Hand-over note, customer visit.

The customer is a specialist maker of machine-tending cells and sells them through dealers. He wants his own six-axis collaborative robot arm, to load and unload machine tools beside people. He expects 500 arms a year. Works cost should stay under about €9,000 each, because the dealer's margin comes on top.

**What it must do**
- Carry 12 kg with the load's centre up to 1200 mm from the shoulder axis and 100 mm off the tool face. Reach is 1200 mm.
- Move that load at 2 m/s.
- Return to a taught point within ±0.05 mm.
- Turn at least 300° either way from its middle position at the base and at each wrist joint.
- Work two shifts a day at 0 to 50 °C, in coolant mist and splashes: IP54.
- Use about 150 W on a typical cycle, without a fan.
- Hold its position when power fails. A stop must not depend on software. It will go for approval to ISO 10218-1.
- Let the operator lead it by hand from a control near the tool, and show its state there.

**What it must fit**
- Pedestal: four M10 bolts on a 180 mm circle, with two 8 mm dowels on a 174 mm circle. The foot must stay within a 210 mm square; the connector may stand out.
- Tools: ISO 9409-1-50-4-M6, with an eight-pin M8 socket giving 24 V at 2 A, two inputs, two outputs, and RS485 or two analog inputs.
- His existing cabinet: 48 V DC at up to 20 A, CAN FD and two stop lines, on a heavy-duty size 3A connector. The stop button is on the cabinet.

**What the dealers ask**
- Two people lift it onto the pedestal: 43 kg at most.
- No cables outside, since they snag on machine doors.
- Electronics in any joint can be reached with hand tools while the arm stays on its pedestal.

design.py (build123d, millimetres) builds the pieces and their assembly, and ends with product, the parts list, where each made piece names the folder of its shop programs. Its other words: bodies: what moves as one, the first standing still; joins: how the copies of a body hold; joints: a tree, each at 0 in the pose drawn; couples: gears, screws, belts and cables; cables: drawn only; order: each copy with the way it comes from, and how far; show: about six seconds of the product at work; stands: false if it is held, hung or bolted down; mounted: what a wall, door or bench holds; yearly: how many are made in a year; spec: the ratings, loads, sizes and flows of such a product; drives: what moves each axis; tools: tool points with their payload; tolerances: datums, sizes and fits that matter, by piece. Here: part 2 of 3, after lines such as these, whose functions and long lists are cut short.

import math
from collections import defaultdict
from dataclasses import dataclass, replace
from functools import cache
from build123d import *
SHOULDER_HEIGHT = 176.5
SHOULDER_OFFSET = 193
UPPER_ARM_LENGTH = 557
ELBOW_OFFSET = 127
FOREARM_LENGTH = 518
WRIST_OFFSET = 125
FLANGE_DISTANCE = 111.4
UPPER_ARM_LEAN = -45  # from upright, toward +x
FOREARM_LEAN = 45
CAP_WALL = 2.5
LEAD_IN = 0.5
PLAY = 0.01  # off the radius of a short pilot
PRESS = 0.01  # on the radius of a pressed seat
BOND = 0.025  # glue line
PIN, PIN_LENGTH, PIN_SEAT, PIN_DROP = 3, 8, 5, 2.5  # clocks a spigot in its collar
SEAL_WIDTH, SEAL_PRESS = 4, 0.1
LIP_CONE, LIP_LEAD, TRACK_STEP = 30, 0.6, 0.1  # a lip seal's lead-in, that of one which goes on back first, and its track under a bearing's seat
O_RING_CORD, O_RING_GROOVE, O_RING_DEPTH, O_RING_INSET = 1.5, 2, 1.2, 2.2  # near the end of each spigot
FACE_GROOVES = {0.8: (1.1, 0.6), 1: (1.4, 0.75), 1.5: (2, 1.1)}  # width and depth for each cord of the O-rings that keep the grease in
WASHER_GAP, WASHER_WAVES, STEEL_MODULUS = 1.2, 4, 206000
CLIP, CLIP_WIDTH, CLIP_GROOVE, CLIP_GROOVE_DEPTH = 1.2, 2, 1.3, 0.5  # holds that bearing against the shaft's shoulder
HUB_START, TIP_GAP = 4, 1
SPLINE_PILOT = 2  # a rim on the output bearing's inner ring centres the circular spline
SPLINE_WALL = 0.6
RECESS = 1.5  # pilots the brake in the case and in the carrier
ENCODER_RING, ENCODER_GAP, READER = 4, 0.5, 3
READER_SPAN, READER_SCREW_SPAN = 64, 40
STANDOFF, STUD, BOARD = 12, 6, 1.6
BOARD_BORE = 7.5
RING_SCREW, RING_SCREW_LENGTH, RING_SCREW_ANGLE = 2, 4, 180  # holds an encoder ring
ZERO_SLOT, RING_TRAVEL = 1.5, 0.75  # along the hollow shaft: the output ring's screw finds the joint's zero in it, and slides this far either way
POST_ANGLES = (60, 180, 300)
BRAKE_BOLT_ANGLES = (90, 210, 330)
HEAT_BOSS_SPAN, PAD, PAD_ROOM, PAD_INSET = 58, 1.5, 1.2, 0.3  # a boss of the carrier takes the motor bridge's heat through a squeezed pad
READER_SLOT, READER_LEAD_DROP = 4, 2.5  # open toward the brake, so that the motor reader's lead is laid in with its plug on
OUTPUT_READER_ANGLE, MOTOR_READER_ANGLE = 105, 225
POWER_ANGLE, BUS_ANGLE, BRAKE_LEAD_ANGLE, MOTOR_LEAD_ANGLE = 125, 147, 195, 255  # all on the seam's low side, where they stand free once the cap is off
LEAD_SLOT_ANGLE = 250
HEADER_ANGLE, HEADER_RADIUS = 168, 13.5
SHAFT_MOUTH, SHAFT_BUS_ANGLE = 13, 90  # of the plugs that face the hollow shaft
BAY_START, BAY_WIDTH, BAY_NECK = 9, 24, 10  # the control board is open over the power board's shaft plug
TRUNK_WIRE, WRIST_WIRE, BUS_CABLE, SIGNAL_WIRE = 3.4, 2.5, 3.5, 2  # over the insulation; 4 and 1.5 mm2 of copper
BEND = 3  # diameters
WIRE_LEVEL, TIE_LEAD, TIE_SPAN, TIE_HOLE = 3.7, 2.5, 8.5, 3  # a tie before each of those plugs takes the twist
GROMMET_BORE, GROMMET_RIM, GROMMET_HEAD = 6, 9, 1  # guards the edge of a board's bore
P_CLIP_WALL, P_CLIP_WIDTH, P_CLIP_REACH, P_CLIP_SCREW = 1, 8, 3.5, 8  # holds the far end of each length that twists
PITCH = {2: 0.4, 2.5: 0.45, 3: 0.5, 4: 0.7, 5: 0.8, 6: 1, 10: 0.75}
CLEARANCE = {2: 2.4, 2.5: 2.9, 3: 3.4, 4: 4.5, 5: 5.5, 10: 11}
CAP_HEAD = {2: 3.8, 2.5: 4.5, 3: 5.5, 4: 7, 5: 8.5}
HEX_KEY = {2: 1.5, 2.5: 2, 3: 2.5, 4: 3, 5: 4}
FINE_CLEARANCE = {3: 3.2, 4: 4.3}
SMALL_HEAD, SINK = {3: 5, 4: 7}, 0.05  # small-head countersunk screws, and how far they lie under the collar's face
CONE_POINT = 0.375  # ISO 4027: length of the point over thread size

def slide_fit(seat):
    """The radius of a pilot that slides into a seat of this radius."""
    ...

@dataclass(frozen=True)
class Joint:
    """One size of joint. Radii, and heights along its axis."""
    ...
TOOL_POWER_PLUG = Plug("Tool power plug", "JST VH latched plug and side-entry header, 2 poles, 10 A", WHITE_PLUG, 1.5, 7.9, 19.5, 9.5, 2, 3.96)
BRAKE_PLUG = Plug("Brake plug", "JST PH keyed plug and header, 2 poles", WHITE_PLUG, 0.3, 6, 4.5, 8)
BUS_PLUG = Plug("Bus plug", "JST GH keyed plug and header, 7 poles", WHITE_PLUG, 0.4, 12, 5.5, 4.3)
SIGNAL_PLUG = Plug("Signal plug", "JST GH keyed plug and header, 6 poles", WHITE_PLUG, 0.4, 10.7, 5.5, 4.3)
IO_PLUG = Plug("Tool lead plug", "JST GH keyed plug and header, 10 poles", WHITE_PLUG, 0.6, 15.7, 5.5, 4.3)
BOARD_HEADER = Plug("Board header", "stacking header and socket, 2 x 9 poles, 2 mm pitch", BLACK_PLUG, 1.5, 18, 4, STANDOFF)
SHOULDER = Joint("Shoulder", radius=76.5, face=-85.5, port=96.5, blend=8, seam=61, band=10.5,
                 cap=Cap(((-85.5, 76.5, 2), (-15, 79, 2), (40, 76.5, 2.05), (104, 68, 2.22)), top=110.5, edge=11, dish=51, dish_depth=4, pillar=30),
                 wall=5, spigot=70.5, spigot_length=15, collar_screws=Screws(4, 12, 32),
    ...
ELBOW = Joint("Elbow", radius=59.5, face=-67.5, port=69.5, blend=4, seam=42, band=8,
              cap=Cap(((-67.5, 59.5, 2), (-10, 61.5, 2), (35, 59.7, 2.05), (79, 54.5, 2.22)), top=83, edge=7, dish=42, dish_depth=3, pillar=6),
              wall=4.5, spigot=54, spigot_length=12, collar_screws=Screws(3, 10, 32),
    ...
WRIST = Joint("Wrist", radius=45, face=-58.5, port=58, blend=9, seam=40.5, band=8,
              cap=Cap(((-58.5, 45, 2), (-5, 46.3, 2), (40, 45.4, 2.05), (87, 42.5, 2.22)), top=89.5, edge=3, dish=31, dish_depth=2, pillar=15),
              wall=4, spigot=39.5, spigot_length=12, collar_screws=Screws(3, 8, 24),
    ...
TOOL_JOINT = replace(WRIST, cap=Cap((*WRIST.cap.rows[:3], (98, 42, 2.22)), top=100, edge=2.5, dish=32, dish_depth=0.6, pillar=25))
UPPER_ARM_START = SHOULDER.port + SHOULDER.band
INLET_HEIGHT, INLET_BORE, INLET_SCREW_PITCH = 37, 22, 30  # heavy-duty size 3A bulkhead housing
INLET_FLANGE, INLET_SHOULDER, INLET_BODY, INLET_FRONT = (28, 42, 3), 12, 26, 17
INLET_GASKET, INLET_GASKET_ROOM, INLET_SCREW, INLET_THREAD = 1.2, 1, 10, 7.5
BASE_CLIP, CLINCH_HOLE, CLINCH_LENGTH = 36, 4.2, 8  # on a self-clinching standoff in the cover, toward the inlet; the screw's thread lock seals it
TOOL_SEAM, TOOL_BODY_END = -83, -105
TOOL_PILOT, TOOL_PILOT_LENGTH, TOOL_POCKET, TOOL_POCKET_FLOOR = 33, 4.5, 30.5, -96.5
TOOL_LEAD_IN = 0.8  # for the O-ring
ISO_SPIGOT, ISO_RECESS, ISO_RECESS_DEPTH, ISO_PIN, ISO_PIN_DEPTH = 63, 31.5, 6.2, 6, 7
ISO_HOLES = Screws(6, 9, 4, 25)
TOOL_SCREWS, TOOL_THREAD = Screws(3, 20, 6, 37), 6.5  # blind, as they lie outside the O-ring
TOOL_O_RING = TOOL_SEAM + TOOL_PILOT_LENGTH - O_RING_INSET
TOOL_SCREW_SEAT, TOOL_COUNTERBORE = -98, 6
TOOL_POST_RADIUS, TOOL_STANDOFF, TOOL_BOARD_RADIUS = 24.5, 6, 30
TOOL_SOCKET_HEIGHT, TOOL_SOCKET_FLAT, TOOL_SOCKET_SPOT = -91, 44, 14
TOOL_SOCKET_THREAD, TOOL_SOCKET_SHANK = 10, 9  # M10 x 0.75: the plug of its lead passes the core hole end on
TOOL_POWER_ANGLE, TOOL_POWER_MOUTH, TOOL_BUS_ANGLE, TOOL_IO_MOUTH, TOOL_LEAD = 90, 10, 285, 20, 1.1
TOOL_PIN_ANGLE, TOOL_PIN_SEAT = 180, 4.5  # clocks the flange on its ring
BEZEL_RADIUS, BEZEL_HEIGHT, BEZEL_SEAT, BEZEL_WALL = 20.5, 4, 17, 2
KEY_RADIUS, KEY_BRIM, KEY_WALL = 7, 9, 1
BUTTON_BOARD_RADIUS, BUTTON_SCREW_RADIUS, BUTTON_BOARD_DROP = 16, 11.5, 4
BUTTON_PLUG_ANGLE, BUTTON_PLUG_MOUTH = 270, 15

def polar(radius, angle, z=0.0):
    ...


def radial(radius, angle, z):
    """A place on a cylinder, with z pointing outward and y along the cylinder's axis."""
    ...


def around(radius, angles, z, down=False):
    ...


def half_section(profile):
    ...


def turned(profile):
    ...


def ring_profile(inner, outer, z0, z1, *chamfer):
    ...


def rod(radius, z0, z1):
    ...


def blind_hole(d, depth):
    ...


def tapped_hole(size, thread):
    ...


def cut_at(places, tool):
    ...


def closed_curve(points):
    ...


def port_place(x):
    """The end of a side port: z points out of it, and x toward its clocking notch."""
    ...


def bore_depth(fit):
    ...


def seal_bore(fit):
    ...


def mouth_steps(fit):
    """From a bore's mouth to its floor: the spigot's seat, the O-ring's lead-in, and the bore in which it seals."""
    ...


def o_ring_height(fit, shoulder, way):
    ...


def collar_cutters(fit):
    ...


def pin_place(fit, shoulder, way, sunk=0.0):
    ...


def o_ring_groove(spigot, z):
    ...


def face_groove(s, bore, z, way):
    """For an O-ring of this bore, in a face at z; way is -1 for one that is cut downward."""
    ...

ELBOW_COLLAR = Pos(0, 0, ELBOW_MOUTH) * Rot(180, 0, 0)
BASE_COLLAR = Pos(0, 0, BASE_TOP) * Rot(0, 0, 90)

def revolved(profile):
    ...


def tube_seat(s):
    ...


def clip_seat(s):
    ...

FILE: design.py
def seal_lead_in(radius, z, lead):
    return [(radius - lead, z), (radius, z + lead / math.tan(math.radians(LIP_CONE)))]


def motor_shaft_profile(s):
    """The front bearing passes clear over the motor seal's track, and meets its seat on a ramp."""
    r, z = s.rear, s.brake_seat
    front, collar, rear = s.front.d / 2 + PRESS / 2, s.front.split - 0.2, r.bearing.d / 2 + PRESS / 2
    hub_start, hub_end, end = z + HUB_START, z + r.brake_height + ENCODER_GAP, z + r.shaft_end
    return [(s.shaft_bore, s.tip), *seal_lead_in(s.nose - PLAY, s.tip, s.nose_lead), (s.nose - PLAY, s.cam_seat), *seal_lead_in(s.track, s.cam_seat, LIP_LEAD),
            (s.track, s.washer_seat), (front, s.washer_seat + WASHER_GAP / 2), (front, s.plate_top), (collar, s.plate_top),
            (collar, s.stack_start), (r.rotor_seat - BOND, s.stack_start), (r.rotor_seat - BOND, s.bearing_seat, 0.3), (rear, s.bearing_seat), (rear, hub_start - 1),
            (r.hub - PLAY, hub_start), (r.hub - PLAY, hub_end, 0.3), (r.ring_seat - PLAY, hub_end), (r.ring_seat - PLAY, end, 0.3), (s.shaft_bore, end)]


def clip_root(r):
    return r.bearing.d / 2 - CLIP_GROOVE_DEPTH


def cam_thread(s):
    return 2 * s.cam_screws.size + 1.5


@cache
def make_motor_shaft(s):
    r, screw = s.rear, s.cam_screws
    with BuildPart() as shaft:
        revolve(half_section(motor_shaft_profile(s)), Axis.Z)
        revolve(half_section(ring_profile(clip_root(r), r.bearing.D / 2, s.brake_seat, s.brake_seat + CLIP_GROOVE)), Axis.Z, mode=Mode.SUBTRACT)
        with Locations(*[(0, way * (r.hub_flats / 2 - PLAY + 5), s.brake_seat + HUB_START) for way in (-1, 1)]):
            Box(2 * r.hub, 10, r.shaft_end, align=(Align.CENTER, Align.CENTER, Align.MIN), mode=Mode.SUBTRACT)
        cut_at(around(screw.circle, screw.angles, s.cam_seat, down=True), tapped_hole(screw.size, cam_thread(s)))
    return shaft.part


def carrier_profile(r):
    foot, lip, seat = r.brake_height, r.support.split + 1, r.support.D / 2 - PRESS / 2
    return [(r.brake + PLAY, foot - RECESS, 0.3), (r.carrier, foot - RECESS, 0.3), (r.carrier, r.deck), (lip, r.deck), (lip, r.web + r.support.width),
            (seat, r.web + r.support.width), (seat, r.web, 0.3), (r.pocket, r.web), (r.pocket, foot), (r.brake + PLAY, foot)]


def reader_screw_angles(middle):
    return middle - READER_SCREW_SPAN / 2, middle + READER_SCREW_SPAN / 2


POST_THREAD = 7


def heat_boss_outline(r, inset=0.0):
    """Under the motor bridge, about x."""
    inner, outer = r.pocket + inset, r.carrier - inset
    half = HEAT_BOSS_SPAN / 2 - math.degrees(inset / inner)
    arcs = [Edge.make_three_point_arc(*(polar(radius, a) for a in (-half, 0, half))) for radius in (inner, outer)]
    return Wire([*arcs, *(Edge.make_line(polar(inner, a), polar(outer, a)) for a in (-half, half))])


@cache
def make_encoder_carrier(r):
    readers = [*reader_screw_angles(OUTPUT_READER_ANGLE), *reader_screw_angles(MOTOR_READER_ANGLE)]
    with BuildPart() as carrier:
        revolve(half_section(carrier_profile(r)), Axis.Z)
        with BuildSketch(Plane.XY.offset(r.deck).rotated((0, 0, MOTOR_LEAD_ANGLE))):
            add(Face(heat_boss_outline(r)))
        extrude(amount=r.heat_boss - r.deck)
        cut_at(around(r.bolts.circle, BRAKE_BOLT_ANGLES, 0), rod(CLEARANCE[r.bolts.size] / 2, r.brake_height - 1, r.deck + 1))
        cut_at(around(r.posts, POST_ANGLES, r.deck), tapped_hole(3, POST_THREAD))
        cut_at(around(r.reader_screws, readers, 0), rod(1, r.web - 1, r.deck + 1))
        with Locations(Rot(0, 0, MOTOR_READER_ANGLE) * Pos(r.pocket - 1, 0, r.web - READER_LEAD_DROP + READER_SLOT / 2)):
            Box(r.carrier, READER_SLOT, r.web, align=(Align.MIN, Align.CENTER, Align.MAX), mode=Mode.SUBTRACT)
    return carrier.part


def pad_outline(r):
    return heat_boss_outline(r, PAD_INSET).moved(Pos(-r.pocket, 0))


@cache
def make_thermal_pad(r):
    """Filled silicone, 6 W/m K, which insulates."""
    with BuildPart() as pad:
        with BuildSketch():
            add(Face(pad_outline(r)))
        extrude(amount=PAD)
    return pad.part


# ================================================================ boards
NOTCH, PLUG_PIN_HOLE, PIN_ROW = 2.5, 1.8, 2.3  # the last from the back of a side-entry header
READER_ANGLES = (OUTPUT_READER_ANGLE, MOTOR_READER_ANGLE)


def tie_place(angle, mouth=SHAFT_MOUTH):
    return Rot(0, 0, angle) * Pos(mouth - TIE_LEAD, 0)


def pin_row(plug, mouth=SHAFT_MOUTH):
    return mouth + plug.depth - PIN_ROW


def plug_pins(plug, radius, angle=0):
    return [Rot(0, 0, angle) * Pos(radius, y) for y in plug.pins]


def round_board(radius, bore, holes, hole, notches=(), pins=(), ties=(), bay=False):
    with BuildPart() as board:
        with BuildSketch():
            Circle(radius)
            if bore:
                Circle(bore, mode=Mode.SUBTRACT)
            if bay:
                Rectangle(radius, BAY_NECK, align=(Align.MIN, Align.CENTER), mode=Mode.SUBTRACT)
                with Locations((BAY_START, 0)):
                    RectangleRounded(radius, BAY_WIDTH, 3, align=(Align.MIN, Align.CENTER), mode=Mode.SUBTRACT)
            with Locations(*holes):
                Circle(hole / 2, mode=Mode.SUBTRACT)
            for pin in pins:
                with Locations(pin):
                    Circle(PLUG_PIN_HOLE / 2, mode=Mode.SUBTRACT)
            for place in ties:
                with Locations(*[place * Pos(0, way * TIE_SPAN / 2) for way in (-1, 1)]):
                    Circle(TIE_HOLE / 2, mode=Mode.SUBTRACT)
            for angle, reach in notches:
                with Locations(Rot(0, 0, angle) * Pos(reach + 5, 0)):
                    SlotCenterToCenter(10, 2 * NOTCH, mode=Mode.SUBTRACT)
        extrude(amount=BOARD)
    return board.part


@cache
def make_power_board(r):
    pins = [*plug_pins(r.power_plug, r.plugs, POWER_ANGLE), *plug_pins(r.shaft_plug, pin_row(r.shaft_plug)), *plug_pins(r.motor_plug, r.plugs, MOTOR_LEAD_ANGLE)]
    return round_board(r.power_radius, BOARD_BORE, around(r.posts, POST_ANGLES, 0), 3.2, [(a, r.plugs) for a in (*READER_ANGLES, BUS_ANGLE)], pins, [tie_place(0)])


@cache
def make_control_board(r):
    notches = [*((a, r.plugs - 1) for a in READER_ANGLES), (BUS_ANGLE, r.bus_mouth + 2 * NOTCH)]
    return round_board(r.control_radius, BOARD_BORE, around(r.posts, POST_ANGLES, 0), 3.2, notches, ties=[tie_place(SHAFT_BUS_ANGLE)], bay=True)


TOOL_TIES = (tie_place(TOOL_POWER_ANGLE, TOOL_POWER_MOUTH), tie_place(TOOL_BUS_ANGLE))


@cache
def make_tool_board():
    pins = plug_pins(TOOL_POWER_PLUG, pin_row(TOOL_POWER_PLUG, TOOL_POWER_MOUTH), TOOL_POWER_ANGLE)
    return round_board(TOOL_BOARD_RADIUS, 0, around(TOOL_POST_RADIUS, POST_ANGLES, 0), 3.2, [(0, TOOL_IO_MOUTH + 2 * NOTCH)], pins, TOOL_TIES)


@cache
def make_button_board():
    return round_board(BUTTON_BOARD_RADIUS, 0, around(BUTTON_SCREW_RADIUS, (0, 180), 0), 2.4)


# ================================================================ tool end and button
def tool_ring_profile():
    s = WRIST
    top, step, floor = s.collar_end, s.collar_end - s.band, s.collar_end - bore_depth(s)
    return [(TOOL_PILOT, TOOL_SEAM, TOOL_LEAD_IN), (s.radius, TOOL_SEAM, 0.3), (s.radius, step), (s.collar, step), (s.collar, top),
            *((r, top + z) for r, z in mouth_steps(s)), (TOOL_PILOT, floor)]


@cache
def make_tool_ring():
    with BuildPart() as ring:
        revolve(half_section(tool_ring_profile()), Axis.Z)
        add([c.moved(Pos(0, 0, WRIST.collar_end)) for c in collar_cutters(WRIST)[1:]], mode=Mode.SUBTRACT)
        cut_at(around(TOOL_SCREWS.circle, TOOL_SCREWS.angles, TOOL_SEAM, down=True), tapped_hole(TOOL_SCREWS.size, TOOL_THREAD))
        cut_at(around(TOOL_SCREWS.circle, [TOOL_PIN_ANGLE], TOOL_SEAM, down=True), blind_hole(PIN + 0.1, TOOL_PIN_SEAT))
    return ring.part


def tool_flange_profile():
    face, top, spigot = -FLANGE_DISTANCE, TOOL_SEAM + TOOL_PILOT_LENGTH, ISO_SPIGOT / 2 - PLAY
    return [(0, face + ISO_RECESS_DEPTH), (ISO_RECESS / 2, face + ISO_RECESS_DEPTH), (ISO_RECESS / 2, face, LEAD_IN), (spigot, face, LEAD_IN), (spigot, TOOL_BODY_END),
            (WRIST.radius, TOOL_BODY_END, 1), (WRIST.radius, TOOL_SEAM, 0.3), (TOOL_PILOT - PLAY, TOOL_SEAM), (TOOL_PILOT - PLAY, top, LEAD_IN),
            (TOOL_POCKET, top, 0.3), (TOOL_POCKET, TOOL_POCKET_FLOOR), (0, TOOL_POCKET_FLOOR)]


TOOL_SOCKET_PLACE = radial(TOOL_SOCKET_FLAT, 0, TOOL_SOCKET_HEIGHT)


@cache
def make_tool_flange():
    face = -FLANGE_DISTANCE
    with BuildPart() as flange:
        revolve(half_section(tool_flange_profile()), Axis.Z)
        revolve(half_section(o_ring_groove(TOOL_PILOT, TOOL_O_RING)), Axis.Z, mode=Mode.SUBTRACT)
        cut_at(around(ISO_HOLES.circle, ISO_HOLES.angles, face, down=True), tapped_hole(ISO_HOLES.size, ISO_HOLES.length))
        cut_at(around(ISO_HOLES.circle, [0], face, down=True), blind_hole(ISO_PIN, ISO_PIN_DEPTH))
        screws = around(TOOL_SCREWS.circle, TOOL_SCREWS.angles, 0)
        cut_at(screws, rod(CLEARANCE[TOOL_SCREWS.size] / 2, face, TOOL_SEAM + 1))
        cut_at(screws, rod(TOOL_COUNTERBORE / 2, face, TOOL_SCREW_SEAT))
        cut_at(around(TOOL_SCREWS.circle, [TOOL_PIN_ANGLE], TOOL_SEAM), blind_hole(PIN, TOOL_PIN_SEAT + 1))
        cut_at(around(TOOL_POST_RADIUS, POST_ANGLES, TOOL_POCKET_FLOOR), tapped_hole(3, POST_THREAD))
        cut_at([TOOL_SOCKET_PLACE], rod(TOOL_SOCKET_SPOT / 2, 0, 3))
        cut_at([TOOL_SOCKET_PLACE], rod(TOOL_SOCKET_THREAD / 2, TOOL_POCKET - TOOL_SOCKET_FLAT - 1, 1))
    return flange.part


@cache
def make_button_bezel():
    """Smoked: the status lamps shine through it. z = 0 is the floor of the cap's dish."""
    seat, ceiling = BEZEL_SEAT - 0.05, BEZEL_HEIGHT - BEZEL_WALL
    with BuildPart() as bezel:
        revolve(half_section([(KEY_RADIUS + 0.2, ceiling), (seat - BEZEL_WALL, ceiling, 0.8), (seat - BEZEL_WALL + 0.2, -CAP_WALL), (seat, -CAP_WALL, 0.3), (seat, 0),
                              (BEZEL_RADIUS, 0), (BEZEL_RADIUS, 1.4), (seat - 1, BEZEL_HEIGHT), (KEY_RADIUS + 0.3, BEZEL_HEIGHT)]), Axis.Z)
        with Locations(*around(BUTTON_SCREW_RADIUS, (0, 180), 0)):
            add(turned([(0, ceiling + 0.5), (2.2, ceiling + 0.5), (2.05, -BUTTON_BOARD_DROP), (0, -BUTTON_BOARD_DROP)]))
            add(rod(0.85, -BUTTON_BOARD_DROP, ceiling), mode=Mode.SUBTRACT)
    return bezel.part


SWITCH_HEIGHT, PLUNGER_GAP, KEY_SQUEEZE = 1.5, 0.4, 0.6


def button_key_profile():
    """A silicone key: its skirt is squeezed by a tenth between board and bezel, where it seals; its plunger stands over the switch."""
    ceiling, top, foot = BEZEL_HEIGHT - BEZEL_WALL, BEZEL_HEIGHT + 0.8, -BUTTON_BOARD_DROP
    return [(0, foot + SWITCH_HEIGHT + PLUNGER_GAP), (1.4, foot + SWITCH_HEIGHT + PLUNGER_GAP), (1.6, ceiling + 0.5), (KEY_RADIUS - KEY_WALL, ceiling + 0.5), (KEY_BRIM - 1.4, ceiling - 1.2),
            (KEY_BRIM - 1.2, foot - KEY_SQUEEZE), (KEY_BRIM - 0.1, foot - KEY_SQUEEZE), (KEY_BRIM, ceiling + 0.1), (KEY_RADIUS, ceiling + 0.1), (KEY_RADIUS - 0.1, top, 0.8), (0, top)]


@cache
def make_button_key():
    return revolved(button_key_profile())


# ================================================================ bought units
def drilled(profile, circle, angles, d):
    with BuildPart() as piece:
        revolve(half_section(profile), Axis.Z)
        cut_at(around(circle, angles, 0), rod(d / 2, min(p[1] for p in profile) - 1, max(p[1] for p in profile) + 1))
    return piece.part


BRIM = 3


def raceway(s, radius):
    middle = s.bearing_face + (s.reducer_height - BRIM) / 2
    return [(radius, middle - 3), (radius + 2, middle), (radius, middle + 3)]


@cache
def make_outer_race(s):
    z0, z1, inner, screw = s.bearing_face, s.brim - BRIM, s.race + 0.05, s.main_screws
    with BuildPart() as race:
        revolve(half_section([(inner, z1), *raceway(s, inner)[::-1], (inner, z0), (slide_fit(s.bore), z0, LEAD_IN), (slide_fit(s.bore), z1, LEAD_IN)]), Axis.Z)
        revolve(half_section(face_groove(s, s.brim_o_ring, z1, -1)), Axis.Z, mode=Mode.SUBTRACT)
        cut_at(around(screw.circle, screw.angles, 0), rod(CLEARANCE[screw.size] / 2, z0 - 1, z1 + 1))
    return race.part


def race_thread(s):
    return s.flange_face + s.output_screws.length + 3 - s.cam_seat


@cache
def make_inner_race(s):
    """Its threads are blind, so no grease reaches the screws."""
    z0, z1, inner, screw = s.bearing_face - 1, s.brim - BRIM - 0.5, s.flexspline + 1, s.output_screws
    rim = [(s.spline, z0), (s.spline, z0 - SPLINE_PILOT, 0.3), (s.race, z0 - SPLINE_PILOT, 0.3)]
    with BuildPart() as race:
        revolve(half_section([(inner, z0), *rim, *raceway(s, s.race), (s.race, z1), (inner, z1)]), Axis.Z)
        revolve(half_section(face_groove(s, s.spline_o_ring, z0, 1)), Axis.Z, mode=Mode.SUBTRACT)
        cut_at(around(screw.circle, screw.angles, z0, down=True), tapped_hole(screw.size, race_thread(s)))
    return race.part


@cache
def make_circular_spline(s):
    screw = s.output_screws
    return drilled(ring_profile(s.flexspline + 0.1, s.spline - PLAY, s.spline_face, s.bearing_face - 1, LEAD_IN), screw.circle, screw.angles, CLEARANCE[screw.size])


@cache
def make_flexspline(s):
    """Hat type: a thin toothed tube, a diaphragm and a clamped brim."""
    inner, web, screw = s.flexspline - SPLINE_WALL, s.brim - 1, s.main_screws
    profile = [(inner, s.spline_face), (s.flexspline, s.spline_face), (s.flexspline, web - SPLINE_WALL), (s.race + 1, web - SPLINE_WALL), (s.race + 1, s.brim - BRIM),
               (slide_fit(s.bore), s.brim - BRIM, LEAD_IN), (slide_fit(s.bore), s.brim, LEAD_IN), (s.race + 1, s.brim), (s.race + 1, web), (inner, web)]
    return drilled(profile, screw.circle, screw.angles, CLEARANCE[screw.size])


@cache
def make_wave_generator(s):
    """The cam with its flexible ball bearing."""
    screw, outer, z0 = s.cam_screws, s.flexspline - SPLINE_WALL - 0.1, s.spline_face + 0.5
    rim, web = screw.circle + CAP_HEAD[screw.size] / 2 + 1, s.cam_seat - s.cam_web
    profile = [(s.nose, web), (rim, web), (rim, z0), (outer, z0, LEAD_IN), (outer, s.cam_seat, LEAD_IN), (s.nose, s.cam_seat, LEAD_IN)]
    return drilled(profile, screw.circle, screw.angles, CLEARANCE[screw.size])


@cache
def make_stator(s):
    bore, outer, coil = s.air_gap + 0.5, s.stator - BOND, s.stator - 2.5
    z0, z1 = s.stack_start, s.stack_end
    return revolved([(bore, z0), (bore + 1, z0), (bore + 1, z0 - s.winding, 1.5), (coil, z0 - s.winding, 1.5), (coil, z0), (outer, z0, 0.3),
                     (outer, z1, LEAD_IN), (coil, z1), (coil, z1 + s.winding, 1.5), (bore + 1, z1 + s.winding, 1.5), (bore + 1, z1), (bore, z1)])


@cache
def make_rotor(s):
    return revolved(ring_profile(s.rear.rotor_seat, s.air_gap, s.stack_start, s.stack_end, LEAD_IN))


def ball_track(b, radius):
    return [(radius, 0), (radius, 0.25 * b.width), (radius - 0.5, 0.5 * b.width), (radius, 0.75 * b.width), (radius, b.width)]


@cache
def make_inner_ring(b):
    return revolved([(b.d / 2, 0, 0.3), *ball_track(b, b.split), (b.d / 2, b.width, 0.3)])


@cache
def make_outer_ring(b):
    return revolved([(b.D / 2, 0, 0.3), (b.D / 2, b.width, 0.3), *ball_track(b, b.split + 0.05)[::-1]])


@cache
def make_lip_seal(shaft, bore):
    """The lip is drawn a little into its shaft, as it presses there."""
    outer = bore + SEAL_PRESS
    return revolved([(shaft + 0.5, 0), (outer, 0, LEAD_IN), (outer, SEAL_WIDTH, LEAD_IN), (outer - 1.2, SEAL_WIDTH), (outer - 1.2, 1), (shaft + 1, 1),
                     (shaft + 0.9, 3), (shaft - 0.2, 2.6), (shaft + 0.3, 1.5)])


@cache
def make_o_ring(spigot):
    """Stretched into its groove; it is squeezed by a fifth between the groove's floor and the bore."""
    with BuildPart() as ring:
        Torus(spigot - O_RING_DEPTH / 2, O_RING_CORD / 2)
    return ring.part


@cache
def make_face_o_ring(bore, cord):
    """Squeezed by a quarter between its groove's floor and the face that is screwed on it."""
    with BuildPart() as ring:
        Torus((bore + cord) / 2, cord / 2)
    return ring.part


def washer_rims(s):
    return s.front.split + 0.8, s.front.D / 2 - 0.5


def preload(s):
    """Newtons, as the wave washer is fitted."""
    inner, outer = washer_rims(s)
    rate = STEEL_MODULUS * (outer - inner) * s.washer**3 * WASHER_WAVES**4 / (2.4 * (outer + inner) ** 3) * outer / inner
    return round(rate * (s.washer_height - WASHER_GAP))


@cache
def make_clip(r):
    return revolved(ring_profile(clip_root(r), clip_root(r) + CLIP_WIDTH, 0, CLIP))


@cache
def make_wave_washer(s):
    (inner, outer), rise = washer_rims(s), (s.washer_height - s.washer) / 2
    rims = [closed_curve([polar(radius, a, z + rise * (1 + math.cos(math.radians(WASHER_WAVES * a)))) for a in range(0, 360, 9)]).edge()
            for radius, z in ((inner, 0), (outer, 0), (outer, s.washer), (inner, s.washer))]
    with BuildPart() as washer:
        add(Solid(Shell([Face.make_surface_from_curves(a, c) for a, c in zip(rims, [*rims[1:], rims[0]])])).fix())
    return washer.part


def brake_disc_heights(r):
    return r.brake_height - 4.5, r.brake_height - 2


@cache
def make_brake_body(r):
    """Magnet with coil and springs, armature, and counter plate."""
    z0, z1 = brake_disc_heights(r)
    bore, slot = r.hub + 3, r.bolts.circle - 3
    profile = [(bore, 0), (r.brake - PLAY, 0, LEAD_IN), (r.brake - PLAY, r.brake_height, LEAD_IN), (bore, r.brake_height), (bore, z1), (slot, z1), (slot, z0), (bore, z0)]
    return drilled(profile, r.bolts.circle, BRAKE_BOLT_ANGLES, CLEARANCE[r.bolts.size])


@cache
def make_brake_disc(r):
    z0, z1 = brake_disc_heights(r)
    hub, disc = r.hub + 2.5, r.bolts.circle - 3.5
    with BuildPart() as piece:
        revolve(half_section([(0, HUB_START), (hub, HUB_START), (hub, z0 + 0.1), (disc, z0 + 0.1), (disc, z1 - 0.1), (0, z1 - 0.1)]), Axis.Z)
        with BuildSketch():
            Circle(r.hub)
            Rectangle(2 * r.hub + 1, r.hub_flats, mode=Mode.INTERSECT)
        extrude(amount=r.brake_height, mode=Mode.SUBTRACT)
    return piece.part


def ring_screw_place(radius):
    return radial(radius, RING_SCREW_ANGLE, ENCODER_RING / 2)


@cache
def make_encoder_ring(bore, outer):
    with BuildPart() as ring:
        revolve(half_section(ring_profile(bore, outer, 0, ENCODER_RING, LEAD_IN)), Axis.Z)
        cut_at([ring_screw_place(outer)], rod(RING_SCREW / 2, bore - outer - 1, 1))
    return ring.part


@cache
def make_reader(r):
    with BuildPart() as reader:
        revolve(half_section(ring_profile(r.ring - 4, r.pocket - 0.4, 0, READER)).rotate(Axis.Z, -READER_SPAN / 2), Axis.Z, READER_SPAN)
        cut_at(around(r.reader_screws, reader_screw_angles(0), 0), rod(CLEARANCE[2] / 2, -1, READER + 1))
    return reader.part


def keyed(profile, across, top, depth):
    with BuildPart() as screw:
        revolve(half_section(profile), Axis.Z)
        with BuildSketch(Plane.XY.offset(top)):
            RegularPolygon(across / 2, 6, major_radius=False)
        extrude(amount=-depth, mode=Mode.SUBTRACT)
    return screw.part


def shank(size, length):
    return [(0, -length), (size / 2, -length, 0.12 * size)]


@cache
def make_cap_screw(size, length):
    head = CAP_HEAD[size] / 2
    return keyed([*shank(size, length), (size / 2, 0), (head, 0), (head, size, 0.1 * size), (0, size)], HEX_KEY[size], size, 0.55 * size)


@cache
def make_sunk_screw(size, length):
    head = SMALL_HEAD[size] / 2
    return keyed([*shank(size, length), (size / 2, size / 2 - head), (head, 0), (0, 0)], HEX_KEY[size] - 0.5, 0, 0.44 * size)


@cache
def make_button_screw(length):
    return keyed([*shank(3, length), (1.5, 0), (2.85, 0), (2.85, 0.3), (2.3, 1.1), (1.3, 1.65), (0, 1.65)], 2, 1.65, 1)


@cache
def make_cone_screw(size, length):
    """ISO 4027, cone point."""
    cone = CONE_POINT * size
    return keyed([(0, -length), (size / 2 - cone, -length), (size / 2, cone - length), (size / 2, 0, 0.075 * size), (0, 0)], size / 2, 0, size / 2)


@cache
def make_set_screw(size, length):
    return keyed([*shank(size, length), (size / 2, 0), (0, 0)], 0.45 * size, 0, 0.78 * size)


@cache
def make_tie():
    """Through two holes of a board whose underside is z = 0, and over the wires."""
    top, half = BOARD + WIRE_LEVEL + BUS_CABLE / 2, TIE_SPAN / 2
    with BuildPart() as tie:
        with BuildSketch(Plane.YZ):
            with Locations((0, top / 2)):
                RectangleRounded(2 * half + 1, top + 2, 1.2)
                Rectangle(2 * half - 1, top, mode=Mode.SUBTRACT)
        extrude(amount=1.25, both=True)
        with Locations((0, 0, top + 1.75)):
            Box(2.9, 4, 2.5)
    return tie.part


@cache
def make_grommet():
    """Round the bore of a board whose underside is z = 0."""
    with BuildPart() as grommet:
        with BuildSketch(Plane.XZ) as section:
            with Locations(((GROMMET_BORE + GROMMET_RIM) / 2, BOARD / 2)):
                Rectangle(GROMMET_RIM - GROMMET_BORE, BOARD + 2 * GROMMET_HEAD)
            fillet(section.vertices().group_by(Axis.X)[0], 1.5 * GROMMET_HEAD)
            with Locations((BOARD_BORE, 0)):
                Rectangle(GROMMET_RIM, BOARD, align=Align.MIN, mode=Mode.SUBTRACT)
        revolve(axis=Axis.Z)
    return grommet.part


def clip_eye(r):
    """The middle of a P-clip's loop. Its screw is at the origin, and the wires run along x."""
    return Vector(0, r.bundle / 2 + P_CLIP_WALL + P_CLIP_REACH, r.bundle / 2 + P_CLIP_WALL)


@cache
def make_p_clip(r):
    eye = clip_eye(r)
    with BuildPart() as clip:
        with BuildSketch(Plane.YZ):
            with Locations((eye.Y, eye.Z)):
                Circle(eye.Z)
            with Locations((-P_CLIP_REACH, 0)):
                Rectangle(eye.Y + P_CLIP_REACH, 2 * P_CLIP_WALL, align=Align.MIN)
            with Locations((eye.Y, eye.Z)):
                Circle(r.bundle / 2, mode=Mode.SUBTRACT)
        extrude(amount=P_CLIP_WIDTH / 2, both=True)
        Hole(FINE_CLEARANCE[3] / 2)
    return clip.part


@cache
def make_clinch_standoff():
    return revolved(ring_profile(1.5, CLINCH_HOLE / 2, 0, CLINCH_LENGTH))


@cache
def make_tapping_screw():
    return revolved([(0, -6.5), (0.2, -6.5), (1.1, -4.7), (1.1, 0), (2.1, 0), (2.1, 1.1), (1.4, 1.8), (0, 1.8)])


@cache
def make_pin(length):
    return revolved(ring_profile(0, PIN / 2, 0, length, 0.3))


def standoff_thread(length):
    return min(length - 1, 5.5)


@cache
def make_standoff(length):
    """M3, male and female, 5.5 across flats."""
    with BuildPart() as standoff:
        with BuildSketch():
            RegularPolygon(2.75, 6, major_radius=False)
        extrude(amount=length)
        add(turned([*shank(3, STUD), (1.5, 0), (0, 0)]))
        add(rod(1.5, length - standoff_thread(length), length), mode=Mode.SUBTRACT)
    return standoff.part


@cache
def make_plug(p):
    """Standing on z = 0."""
    with BuildPart() as plug:
        Box(p.depth, p.width, p.height, align=(Align.CENTER, Align.CENTER, Align.MIN))
        chamfer(plug.edges().filter_by(Axis.Z).group_by(Axis.Y)[-1], min(p.width, p.depth) / 4)
    return plug.part


def inlet_flange(grown=0.0):
    """Pointed over each screw."""
    width, height, _ = INLET_FLANGE
    half = [(width / 2, -INLET_SHOULDER), (width / 2, INLET_SHOULDER), (0, height / 2 + 1)]
    with BuildSketch() as flange:
        Polygon(*half, *((-x, -y) for x, y in half), align=None)
        fillet(flange.vertices(), 4)
        offset(amount=grown)
        with Locations(*[(0, way * INLET_SCREW_PITCH / 2) for way in (-1, 1)]):
            Circle(CLEARANCE[3] / 2, mode=Mode.SUBTRACT)
    return flange.sketch


INLET_SEAT = INLET_GASKET_ROOM + INLET_FLANGE[2]


@cache
def make_inlet():
    """Bulkhead housing with its insert; z points out of the base."""
    flange = inlet_flange()
    with BuildPart() as inlet:
        with BuildSketch(Plane.XY.offset(INLET_GASKET_ROOM)):
            add(flange)
        extrude(amount=INLET_FLANGE[2])
        with BuildSketch(Plane.XY.offset(INLET_SEAT)):
            RectangleRounded(INLET_BODY, INLET_BODY - 2.5, 3)
        extrude(amount=INLET_FRONT - INLET_SEAT)
        add(rod(INLET_BORE / 2 - 0.5, -8, INLET_GASKET_ROOM))
    return inlet.part


@cache
def make_inlet_gasket():
    flange = inlet_flange(1)
    with BuildPart() as gasket:
        with BuildSketch():
            add(flange)
            Circle(INLET_BORE / 2, mode=Mode.SUBTRACT)
        extrude(amount=INLET_GASKET)
    return gasket.part


@cache
def make_inlet_cover():
    with BuildPart() as cover:
        with BuildSketch(Plane.XY.offset(INLET_FRONT)):
            RectangleRounded(INLET_BODY, INLET_BODY - 2.5, 3)
        extrude(amount=20)
        fillet(cover.edges().group_by(Axis.Z)[-1], 1.5)
    return cover.part


LATCH_SHEET, LATCH_RIVETS, LATCH_HORN = 1.5, ((-3, 11), (13, 25)), ((11, 48), (7, 45))


@cache
def make_inlet_latch():
    """A stirrup that pivots on the housing's sides, with a horn and two rivet heads on each."""
    side = INLET_BODY / 2
    with BuildPart() as latch:
        with BuildSketch(Plane.YZ):
            Polygon((-9, 6), (3, 5), (17, 17), (22, 31), (19, 38), *LATCH_HORN, (10, 37), (6, 24), (-9, 17), align=None)
        extrude(amount=side + LATCH_SHEET, both=True)
        with Locations((0, -0.5, 25)):
            Box(2 * side, 2 * 16, 60, mode=Mode.SUBTRACT)
        with Locations((0, 0, 0)):
            Box(2 * side, 60, 2 * 26, mode=Mode.SUBTRACT)
        with Locations(*[Pos(way * (side + LATCH_SHEET), y, z) * Rot(0, way * 90, 0) for way in (-1, 1) for y, z in LATCH_RIVETS]):
            add(turned([(0, 0), (2.5, 0), (2.5, 1.2, 0.7), (0, 1.2)]))
    return latch.part


@cache
def make_latch_tip():
    with BuildPart() as tip:
        with BuildSketch(Plane.YZ):
            Polygon(*LATCH_HORN[::-1], (6, 54), (2, 51), align=None)
        extrude(amount=LATCH_SHEET, both=True)
    return tip.part


@cache
def make_latch_grip():
    with BuildPart() as grip:
        with BuildSketch(Plane.YZ):
            Polygon((22, 31), (30, 31), (30, 38), (19, 38), align=None)
        extrude(amount=8, both=True)
    return grip.part


@cache
def make_tool_socket():
    """M8, eight poles, mounted from the front; z points out of the flange."""
    with BuildPart() as socket:
        add([rod(TOOL_SOCKET_THREAD / 2, -TOOL_SOCKET_SHANK, 0), rod(4, 0, 8)])
        with BuildSketch():
            RegularPolygon(6, 6, major_radius=False)
        extrude(amount=3)
        add(rod(2.8, 3, 8), mode=Mode.SUBTRACT)
    return socket.part


# ================================================================ where everything stands
X, Y, Z = Vector(1, 0, 0), Vector(0, 1, 0), Vector(0, 0, 1)


def frame(origin, x_dir, z_dir):
    return Location(Plane(origin, x_dir=x_dir, z_dir=z_dir))


def spot(place, point):
    return (place * Pos(point)).position


def way(place, direction=Z):
    return [round(v, 6) for v in spot(place, direction) - place.position]


UPPER_WAY = Z.rotate(Axis.Y, UPPER_ARM_LEAN)
FORE_WAY = Z.rotate(Axis.Y, FOREARM_LEAN)
J1 = frame(Z * SHOULDER_HEIGHT, Y, Z)

J2 = frame(J1.position + Y * SHOULDER_OFFSET, UPPER_WAY, Y)
J3 = frame(J2.position + UPPER_WAY * UPPER_ARM_LENGTH, -UPPER_WAY, Y)
ELBOW_PLACE = frame(J3.position - Y * ELBOW_OFFSET, FORE_WAY, -Y)
J4 = frame(ELBOW_PLACE.position + FORE_WAY * FOREARM_LENGTH, -FORE_WAY, -Y)
J5 = frame(J4.position + Y * WRIST_OFFSET, -Y, -X)
J6 = frame(J5.position + X * WRIST_OFFSET, -X, Z)
TOOL_PLACE = J6 * Rot(0, 0, 180)
UPPER_ARM_PLACE = J2 * port_place(0)
FOREARM_PLACE = ELBOW_PLACE * port_place(0)
WRIST_PORT_END = WRIST.port + WRIST.band

pieces, places, bodies = {}, defaultdict(list), defaultdict(list, base=[])
joins, joints, couples, drives, routes, order = [], [], [], [], [], []


def made(name, material, finish, folder=None, **more):
    pieces[name] = {"folder": folder or name.lower().replace(" ", "_"), "material": material, "finish": finish, **more}
    return name


def bought(name, what, material=None, finish=None, grams=None, **more):
    pieces[name] = {"bought": what, **{k: v for k, v in (("material", material), ("finish", finish), ("grams", grams)) if v}, **more}
    return name


def thread(male, size, start, end):
    return {"male": male, "d": size, "pitch": PITCH[size], "from": list(start), "to": list(end)}


def put(name, body, *at):
    """Sets copies of a piece on a body, and gives their names."""
    names = [f"{name}-{len(places[name]) + k + 1}" for k in range(len(at))]
    places[name] += at
    bodies[body] += names
    return names


def step(copies, direction=None, travel=60, **more):
    return {"put": copies, **({"from": direction, "travel": travel} if direction else {}), **more}


def group(name, *steps):
    order.append({"group": name, "steps": list(steps)})
    return [f"@{name}"]


def join(kind, first, *others):
    joins.extend([first[0], other[0], kind] for other in others)


def screws(name, standard, size, length, body, at, finish=None):
    return put(bought(f"{name}, thread lock", f"{standard} M{size:g}x{length:g}", finish=finish), body, *at)


def cone_screws(name, size, length, body, at):
    threads = [thread(True, size, (0, 0, 0), (0, 0, CONE_POINT * size - length))]
    return put(bought(f"{name}, thread lock", f"cone-point set screw M{size}x{length}", "bolt steel 23MnB4", "blackened steel", round(0.004 * size**2 * length, 2), threads=threads), body, *at)


def one_by_one(copies, **more):
    return [step([c], way(places[c.rpartition("-")[0]][int(c.rpartition("-")[2]) - 1]), 20, **more) for c in copies]


def ball_bearing(name, b, inner_body, outer_body, at):
    what = f"ball bearing {b.name}-ZZ {b.d} x {b.D} x {b.width}"
    return (put(bought(f"{name} inner ring", what, "bearing steel 100Cr6", "steel", b.grams * 0.35), inner_body, at),
            put(bought(f"{name} outer ring", what, "bearing steel 100Cr6", "steel", b.grams * 0.65), outer_body, at))


def o_ring(name, spigot, body, at):
    """Gives the step that stretches it into its groove."""
    return step(put(bought(f"{name} O-ring", f"ORING {2 * (spigot - O_RING_CORD):g}x{O_RING_CORD}"), body, at), in_place="opened")


def face_o_ring(name, s, bore, body, at, z, way):
    """In the groove of a face at z; way is -1 for a groove that is cut downward."""
    return put(bought(f"{s.name} {name} O-ring", f"ORING {bore}x{s.cord}"), body, at * Pos(0, 0, z + way * FACE_GROOVES[s.cord][1] / 2))


def p_clip(r, body, at):
    """Gives the steps that clamp the harness."""
    clip = put(bought(f"P-clip {r.bundle}", f"P-clip for a {r.bundle} mm bundle, heat-stabilised", "PA6", "black plastic", 0.4), body, at)
    return one_by_one(clip + screws("P-clip screw", "ISO7380", 3, P_CLIP_SCREW, body, [at * Pos(0, 0, 2 * P_CLIP_WALL)]))


def standoffs(length, body, at):
    threads = [thread(True, 3, (0, 0, 0), (0, 0, -STUD)), thread(False, 3, (0, 0, length), (0, 0, length - standoff_thread(length)))]
    return put(bought(f"Standoff {length}, thread lock", f"hex standoff M3x{length}, male-female", "free-cutting steel 11SMnPb30", "zinc steel", 0.5 + length * 0.2, threads=threads), body, *at)


def plugs(board, body, listed):
    copies = [put(bought(p.name, p.what, "PA6", p.finish, p.grams), body, at) for p, at in listed]
    join("solder", board, *copies)
    return copies


def tie(board, body, at):
    """Gives the step that ties the wires from a hollow shaft to a board."""
    copy = put(bought("Cable tie", "cable tie 2.5 x 100, heat-stabilised", "PA6", "black plastic", 0.1), body, at)
    join("tie", copy, board)
    return step(copy, in_place="tied")  # it is drawn tight once the harness is plugged in


def on_top(radius, angle):
    return Rot(0, 0, angle) * Pos(radius, 0, BOARD)


def beneath(radius, angle):
    return Rot(0, 0, angle) * Pos(radius, 0, 0) * Rot(180, 0, 0)


def facing_in(plug, angle, mouth=SHAFT_MOUTH):
    return plug, on_top(mouth + plug.depth / 2, angle)


def facing_out(plug, angle, mouth):
    return plug, on_top(mouth - plug.depth / 2, angle)


def power_plug_places(r):
    return {"J1": (r.power_plug, beneath(r.plugs, POWER_ANGLE)), "J2": facing_in(r.shaft_plug, 0), "J3": (r.motor_plug, beneath(r.plugs, MOTOR_LEAD_ANGLE)),
            "J4": (BRAKE_PLUG, beneath(r.plugs, BRAKE_LEAD_ANGLE)), "J5": (BOARD_HEADER, on_top(HEADER_RADIUS, HEADER_ANGLE))}


def control_plug_places(r):
    return {"J1": facing_out(BUS_PLUG, BUS_ANGLE, r.bus_mouth), "J2": facing_in(BUS_PLUG, SHAFT_BUS_ANGLE),
            "J3": facing_out(SIGNAL_PLUG, MOTOR_READER_ANGLE, r.signal_mouth), "J4": facing_out(SIGNAL_PLUG, OUTPUT_READER_ANGLE, r.signal_mouth),
            "J6": facing_out(SIGNAL_PLUG, BUTTON_PLUG_ANGLE, r.signal_mouth)}


TOOL_PLUG_PLACES = {"J1": facing_in(TOOL_POWER_PLUG, TOOL_POWER_ANGLE, TOOL_POWER_MOUTH), "J2": facing_in(BUS_PLUG, TOOL_BUS_ANGLE), "J3": facing_out(IO_PLUG, 0, TOOL_IO_MOUTH)}
BUTTON_PLUG_PLACES = {"J1": (SIGNAL_PLUG, beneath(BUTTON_PLUG_MOUTH - SIGNAL_PLUG.depth / 2 - 2, BUTTON_PLUG_ANGLE))}


def cable(d, finish, *points):
    """A cable through corner points (body, place, point), each corner rounded."""
    at = [spot(place, point) for _, place, point in points]
    legs = [(b - a).normalized() for a, b in zip(at, at[1:])]
    through = [(points[0][0], at[0], legs[0])]
    for (body, _, _), corner, before, after in zip(points[1:], at[1:], legs, legs[1:]):
        reach = BEND * d * math.tan(math.radians(before.get_angle(after)) / 2)
        through += [(body, corner - before * reach, before), (body, corner + after * reach, after)] if reach > 0.3 else [(body, corner, after)]
    through.append((points[-1][0], at[-1], legs[-1]))
    through = [p for p, q in zip(through, through[1:]) if (p[1] - q[1]).length > 0.3] + through[-1:]
    routes.append({"d": d, "finish": finish, "through": [[b, [round(v, 2) for v in p], [round(v, 4) for v in t]] for b, p, t in through]})


@dataclass(frozen=True)
class Unit:
    """A joint in the arm: its size, its place, and the bodies of its housing and its output."""

    name: str
    s: Joint
    at: Location
    collar: Location  # the end of the collar that takes its output flange
    fixed: str
    output: str
    housing: str
    finish: str
    cap_finish: str

    def points(self, *points):
        return [(self.fixed, self.at, p) for p in points]


GREY, WHITE, BLUE = "#a9aaab", "#f3f3f3", "#1238b8"
UNITS = [Unit("J1", SHOULDER, J1, BASE_COLLAR, "shoulder", "base", "Shoulder housing", GREY, WHITE),
         Unit("J2", SHOULDER, J2, J1 * port_place(UPPER_ARM_START), "upper arm", "shoulder", "Shoulder housing", GREY, WHITE),
         Unit("J3", ELBOW, J3, ELBOW_PLACE * ELBOW_COLLAR, "upper arm", "forearm", "Elbow housing", GREY, WHITE),
         Unit("J4", WRIST, J4, J5 * port_place(WRIST_PORT_END), "forearm", "wrist 1", "First wrist housing", WHITE, GREY),
         Unit("J5", WRIST, J5, J6 * port_place(WRIST_PORT_END), "wrist 1", "wrist 2", "Wrist housing", WHITE, GREY),
         Unit("J6", TOOL_JOINT, J6, TOOL_PLACE * Pos(0, 0, WRIST.collar_end), "wrist 2", "tool", "Wrist housing", WHITE, GREY)]
SPEEDS = dict(J1=150, J2=150, J3=180, J4=223, J5=223, J6=223)
RANGES = dict(J1=(360, 0), J2=(360, UPPER_ARM_LEAN), J3=(160, FOREARM_LEAN - UPPER_ARM_LEAN), J4=(360, 90 - FOREARM_LEAN), J5=(360, -90), J6=(360, 0))  # either way; as drawn
GRAMS = {"Shoulder": dict(outer=950, inner=820, spline=400, flex=190, cam=290, stator=1250, rotor=430),
         "Elbow": dict(outer=490, inner=370, spline=160, flex=110, cam=130, stator=560, rotor=140),
         "Wrist": dict(outer=250, inner=200, spline=65, flex=55, cam=45, stator=260, rotor=65)}
REAR_GRAMS = {"Arm": dict(brake=360, disc=40, ring=22, clip=2), "Wrist": dict(brake=150, disc=14, ring=10, clip=1.5)}


def add_drive(u):
    """Reducer, motor and output of one joint, stacked into its housing from the output side.

    The wave generator goes in after the circular spline. The reducer's screws are then drawn tight crosswise while the shaft is turned, so the mesh centres the stack.
    """
    s, at, n, r, rotor = u.s, u.at, u.s.name, u.s.rear, f"{u.name} rotor"
    out, grams, up, down = u.collar * Pos(0, 0, -s.collar_end), GRAMS[n], way(at), way(at, -Z)
    reducer = f"strain wave reducer, hat type, size {s.gear}, {s.ratio}:1 (SHG-{s.gear}-{s.ratio})"
    roller = f"crossed roller bearing {2 * s.flexspline + 2} x {2 * s.bore} x {s.reducer_height - BRIM:g}, sealed, with O-ring grooves and a pilot for the circular spline"
    motor = f"frameless servo motor {2 * s.stator} x {s.stack}, 48 V {s.watts} W"
    main, output, cam = s.main_screws, s.output_screws, s.cam_screws
    race_threads = [thread(False, output.size, polar(output.circle, a, s.cam_seat), polar(output.circle, a, s.cam_seat + race_thread(s))) for a in output.angles]

    housing = put(made(u.housing, "aluminium A356", f"{u.finish} paint"), u.fixed, at)
    case = put(made(f"{n} motor case", "aluminium 6061-T6", "aluminium"), u.fixed, at)
    stator = put(bought(f"{n} stator", motor, "electrical steel M270-35A", "copper", grams["stator"]), u.fixed, at)
    shaft = put(made(f"{n} motor shaft", "steel C45", "steel"), rotor, at)
    magnets = put(bought(f"{n} rotor", motor, "steel C45", "blackened steel", grams["rotor"]), rotor, at)
    front = ball_bearing(f"{n} front bearing", s.front, rotor, u.fixed, at * Pos(0, 0, s.plate_top - s.front.width))
    back = ball_bearing(f"{r.name} rear bearing", r.bearing, rotor, u.fixed, at * Pos(0, 0, s.bearing_seat))
    clip = put(bought(f"{r.name} retaining ring", f"spiral retaining ring for a {r.bearing.d} mm shaft, {CLIP} thick", "spring steel", "steel", REAR_GRAMS[r.name]["clip"]), rotor, at * Pos(0, 0, s.brake_seat))
    plate = put(made(f"{n} bearing plate", "aluminium 6061-T6", "aluminium"), u.fixed, at)
    washer = put(bought(f"{n} wave washer", f"wave spring washer for a {s.front.D} mm bearing, {preload(s)} N at {WASHER_GAP} mm", "spring steel", "steel", flexible=True), u.fixed, at * Pos(0, 0, s.washer_seat))
    seal = put(bought(f"{n} motor lip seal", f"lip seal {s.front.d} x {2 * s.front_seal:g} x {SEAL_WIDTH}", "rubber NBR", "black rubber", 3), u.fixed, at * Pos(0, 0, s.plate_nose + SEAL_WIDTH) * Rot(180, 0, 0))
    flexspline = put(bought(f"{n} flexspline", reducer, "alloy steel 42CrMo4", "steel", grams["flex"]), u.fixed, at)
    generator = put(bought(f"{n} wave generator", reducer, "bearing steel 100Cr6", "steel", grams["cam"]), rotor, at)
    spline = put(bought(f"{n} circular spline", reducer, "ductile iron", "steel", grams["spline"]), u.output, out)
    outer = put(bought(f"{n} output bearing outer ring", roller, "bearing steel 100Cr6", "steel", grams["outer"]), u.fixed, at)
    inner = put(bought(f"{n} output bearing inner ring", roller, "bearing steel 100Cr6", "steel", grams["inner"], threads=race_threads), u.output, out)
    slide = put(made(f"{n} slide ring", "acetal (POM)", "white plastic"), u.fixed, at)
    flange = put(made(f"{n} output flange", "aluminium 7075-T6", "aluminium"), u.output, out)
    tube = put(made(f"{n} hollow shaft", "steel C45", "blackened steel"), u.output, at)
    sleeve = put(made(f"{n} bore sleeve", "acetal (POM)", "white plastic", set=True), u.output, out)
    nose_seal = put(bought(f"{n} output lip seal", f"lip seal {2 * s.nose:g} x {2 * s.nose_seal:g} x {SEAL_WIDTH}", "rubber NBR", "black rubber", 2), u.output, out * Pos(0, 0, s.seal_floor))
    pin = put(bought("Clocking pin", f"ISO2338 {PIN}x{PIN_LENGTH}"), u.output, u.collar * pin_place(s, 0, -1, PIN_SEAT))
    flange_ring, inner_ring = (face_o_ring("spline", s, s.spline_o_ring, u.output, out, z, side) for z, side in ((s.spline_face, -1), (s.cam_seat, 1)))
    outer_ring, plate_ring = (face_o_ring("brim", s, s.brim_o_ring, u.fixed, at, z, side) for z, side in ((s.brim - BRIM, -1), (s.brim, 1)))
    main_screws = screws(f"{n} reducer screw", "ISO4762", main.size, main.length, u.fixed, [at * p for p in around(main.circle, main.angles, s.bearing_face, down=True)])
    cam_screws = screws(f"{n} cam screw", "ISO4762", cam.size, cam.length, rotor, [at * p for p in around(cam.circle, cam.angles, s.cam_seat - s.cam_web, down=True)])
    output_screws = screws(f"{n} flange screw", "ISO4762", output.size, output.length, u.output, [out * p for p in around(output.circle, output.angles, s.flange_face, down=True)])

    join("glue", case, stator)
    join("glue", shaft, magnets)
    join("press", shaft, front[0], back[0])
    join("press", plate, seal)
    join("press", housing, slide)
    join("press", flange, nose_seal, pin)  # the pin is m6 in a reamed H7 hole, a drive fit, and the band shuts it in
    join("glue", flange, tube)
    join("stake", sleeve, tube)

    turns_housing = u.name in ("J1", "J2")
    axis = way(at, -Z) if u.name == "J4" else up
    either_way, drawn = RANGES[u.name]
    parent, child = (u.output, u.fixed) if turns_housing else (u.fixed, u.output)
    joints.append({"name": u.name, "type": "hinge", "on": parent, "moves": child, "at": list(spot(at, Z * (s.bearing_face + 10))), "axis": axis, "range": [-either_way - drawn, either_way - drawn]})
    joints.append({"name": rotor, "type": "hinge", "on": u.fixed, "moves": rotor, "at": list(spot(at, Z * s.stack_start)), "axis": axis})
    couples.append({"follows": rotor, "drive": u.name, "ratio": (s.ratio + 1) * (-1 if turns_housing else 1), "between": generator + (flexspline if turns_housing else spline), "unit": True})
    drives.append({"joint": u.name, "by": stator + magnets, "rated": s.rated, "peak": s.peak, "speed": SPEEDS[u.name], "brake": True})

    stator_group = group(f"{u.name} stator", step(case), step(stator, down), step(back[0] + back[1], up, 20))
    rotor_group = group(f"{u.name} shaft", step(shaft), step(magnets, up, 80), step(front[0] + front[1], down, 70))
    plate_group = group(f"{u.name} plate", step(plate), step(washer, up, 20), step(seal, down, 20), step(plate_ring, down, 20))
    bearing_group = group(f"{u.name} output bearing", step(outer + inner), step(outer_ring, up, 20), step(inner_ring, down, 20))
    output_group = group(f"{u.name} output", step(flange), step(nose_seal, up, 30), step(tube, up, 40), step(sleeve, up, 160), *one_by_one(pin), step(flange_ring, up, 160),
                         o_ring(f"{n} spigot", seal_bore(s), u.output, out * Pos(0, 0, o_ring_height(s, s.collar_end, -1))))
    return [step(housing), step(stator_group, down, 120), step(rotor_group, down, 160), step(clip, in_place="wound"), step(plate_group, down, 70), step(flexspline, down),
            step(bearing_group, down), step(spline, down, 30), step(generator, down, 40), step(cam_screws, down, 40), step(main_screws, down, 70), step(slide, down, 20),
            step(output_group, down, 170), step(output_screws, down, 40), *p_clip(r, u.fixed, at * clip_seat(s))]


def encoder_ring(name, what, r, bore, body, at):
    """A set screw holds it, so brake and reducer can be changed. The output ring is slid down on a shim, which sets its air gap, and the shim is drawn out."""
    tapped = thread(False, RING_SCREW, ring_screw_place(r.ring).position, ring_screw_place(bore).position)
    return put(bought(name, what, "stainless steel 430", "blackened steel", REAR_GRAMS[r.name]["ring"], threads=[tapped]), body, at)


def add_rear(u):
    """Brake, encoders and boards of one joint, from the cap side, and the leads between them."""
    s, r, n, rotor = u.s, u.s.rear, u.s.rear.name, f"{u.name} rotor"
    at, grams, up, down = u.at * Pos(0, 0, u.s.brake_seat), REAR_GRAMS[n], way(u.at), way(u.at, -Z)
    brake = f"spring-applied electromagnetic brake {2 * r.brake} x {r.brake_height}, {r.brake_torque} N m, 48 V 8 W"
    motor_encoder, output_encoder = (f"{kind} magnetic ring encoder {2 * r.ring} mm, {bits} bit, 5 V" for kind, bits in (("motor", 17), ("absolute output", 19)))
    lower, upper = at * Pos(0, 0, r.web) * Rot(0, 0, MOTOR_READER_ANGLE) * Rot(180, 0, 0), at * Pos(0, 0, r.deck) * Rot(0, 0, OUTPUT_READER_ANGLE)

    body = put(bought(f"{r.brake_name} brake body", brake, "mild steel S235", "blackened steel", grams["brake"]), u.fixed, at)
    disc = put(bought(f"{r.brake_name} brake disc", brake, "steel C45", "steel", grams["disc"]), rotor, at)
    low_ring, high_ring = (at * Pos(0, 0, z) for z in (r.shaft_end - ENCODER_RING, r.output_ring))
    motor_ring = encoder_ring(f"{n} motor encoder ring", motor_encoder, r, r.ring_seat, rotor, low_ring)
    motor_ring_screw = screws("Encoder set screw", "ISO4026", RING_SCREW, RING_SCREW_LENGTH, rotor, [low_ring * ring_screw_place(r.ring_seat - PLAY + RING_SCREW_LENGTH)])
    output_ring = encoder_ring(f"{n} output encoder ring", output_encoder, r, tube_seat(s), u.output, high_ring)
    seated = tube_seat(s) - PLAY - (ZERO_SLOT - RING_SCREW) / 2 - CONE_POINT * RING_SCREW
    output_ring_screw = cone_screws("Encoder zero screw", RING_SCREW, RING_SCREW_LENGTH, u.output, [high_ring * ring_screw_place(seated + RING_SCREW_LENGTH)])
    motor_reader = put(bought(f"{n} motor encoder reader", motor_encoder, "FR4", "green plastic", 3), u.fixed, lower)
    output_reader = put(bought(f"{n} output encoder reader", output_encoder, "FR4", "green plastic", 3), u.fixed, upper)
    reader_screws = [screws("Reader screw", "ISO4762", 2, 6, u.fixed, [side * p for p in around(r.reader_screws, reader_screw_angles(0), READER)]) for side in (lower, upper)]
    carrier = put(made(f"{n} encoder carrier", "aluminium 6061-T6", "aluminium"), u.fixed, at)
    pad = put(made(f"{n} thermal pad", "silicone", "#8fa3b8 rubber"), u.fixed, at * Rot(0, 0, MOTOR_LEAD_ANGLE) * Pos(r.pocket, 0, r.heat_boss))
    support = ball_bearing(f"{n} support bearing", r.support, u.output, u.fixed, at * Pos(0, 0, r.web))
    bolts = screws(f"{n} brake screw", "ISO4762", r.bolts.size, r.bolts.length, u.fixed, [at * p for p in around(r.bolts.circle, BRAKE_BOLT_ANGLES, r.deck)])
    posts = [standoffs(length, u.fixed, [at * p for p in around(r.posts, POST_ANGLES, z)])
             for length, z in ((STANDOFF, r.deck), (STANDOFF, r.power_board + BOARD), (s.cap.pillar, r.control_board + BOARD))]
    board_groups, ties = [], []
    for kind, z, listed, angle in (("power", r.power_board, power_plug_places(r), 0), ("control", r.control_board, control_plug_places(r), SHAFT_BUS_ANGLE)):
        place = at * Pos(0, 0, z)
        board = put(made(f"{n} {kind} board", "FR4", "green"), u.fixed, place)
        fitted = [(plug, place * p) for plug, p in listed.values()]
        guard = put(bought("Board grommet", f"open grommet for a {2 * BOARD_BORE:g} hole in a {BOARD} panel, bore {2 * GROMMET_BORE}", "rubber EPDM", "black rubber", 0.5), u.fixed, place)
        board_groups.append(group(f"{u.name} {kind} board", step(board), *(one_by_one(c)[0] for c in plugs(board, u.fixed, fitted)),
                                  step(guard, in_place="opened")))
        ties.append(tie(board, u.fixed, place * tie_place(angle)))
    join("press", carrier, support[1])  # a light press; the hollow shaft's shoulder shuts the bearing in
    join("glue", carrier, pad)  # by its own tack

    z, plug = s.brake_seat, r.plugs
    for k, colour in enumerate(("yellow", "blue", "white")):
        aside, winding = polar((k - 1) * s.phase_wire, LEAD_SLOT_ANGLE + 90), s.stack_end + s.winding
        end = polar(plug, MOTOR_LEAD_ANGLE, z + r.power_board - r.motor_plug.height) + polar(r.motor_plug.pins[k], MOTOR_LEAD_ANGLE + 90)
        cable(s.phase_wire, f"{colour} rubber", *u.points(polar(s.lead_exit, LEAD_SLOT_ANGLE, winding) + aside, polar(plug, LEAD_SLOT_ANGLE, z + RECESS) + aside, end - Z * 4, end))
    cable(SIGNAL_WIRE, "orange rubber", *u.points(polar(r.brake - 0.6, BRAKE_LEAD_ANGLE, z + 5), polar(plug, BRAKE_LEAD_ANGLE, z + 5), polar(plug, BRAKE_LEAD_ANGLE, z + r.power_board - BRAKE_PLUG.height)))
    top = s.pillar_foot + SIGNAL_PLUG.height / 2
    for angle, height in ((MOTOR_READER_ANGLE, z + r.web - READER_LEAD_DROP), (OUTPUT_READER_ANGLE, z + r.deck + READER / 2)):
        cable(SIGNAL_WIRE, "grey rubber", *u.points(polar(r.pocket - 0.4, angle, height), polar(plug, angle, height), polar(plug, angle, top), polar(r.signal_mouth, angle, top)))

    carrier_group = group(f"{u.name} carrier", step(carrier), step(support[0] + support[1], down, 20), step(motor_reader, down, 20), step(reader_screws[0], down, 20),
                          step(output_reader, up, 20), step(reader_screws[1], up, 20))
    return [step(body + disc, up, 90), step(motor_ring, up, 80), *one_by_one(motor_ring_screw), step(carrier_group, up, 80), step(bolts, up, 90),
            step(output_ring, up), *one_by_one(output_ring_screw), step(posts[0], up), step(pad, up), step(board_groups[0], up, 70), ties[0],
            step(posts[1], up), step(board_groups[1], up), ties[1], step(posts[2], up)]
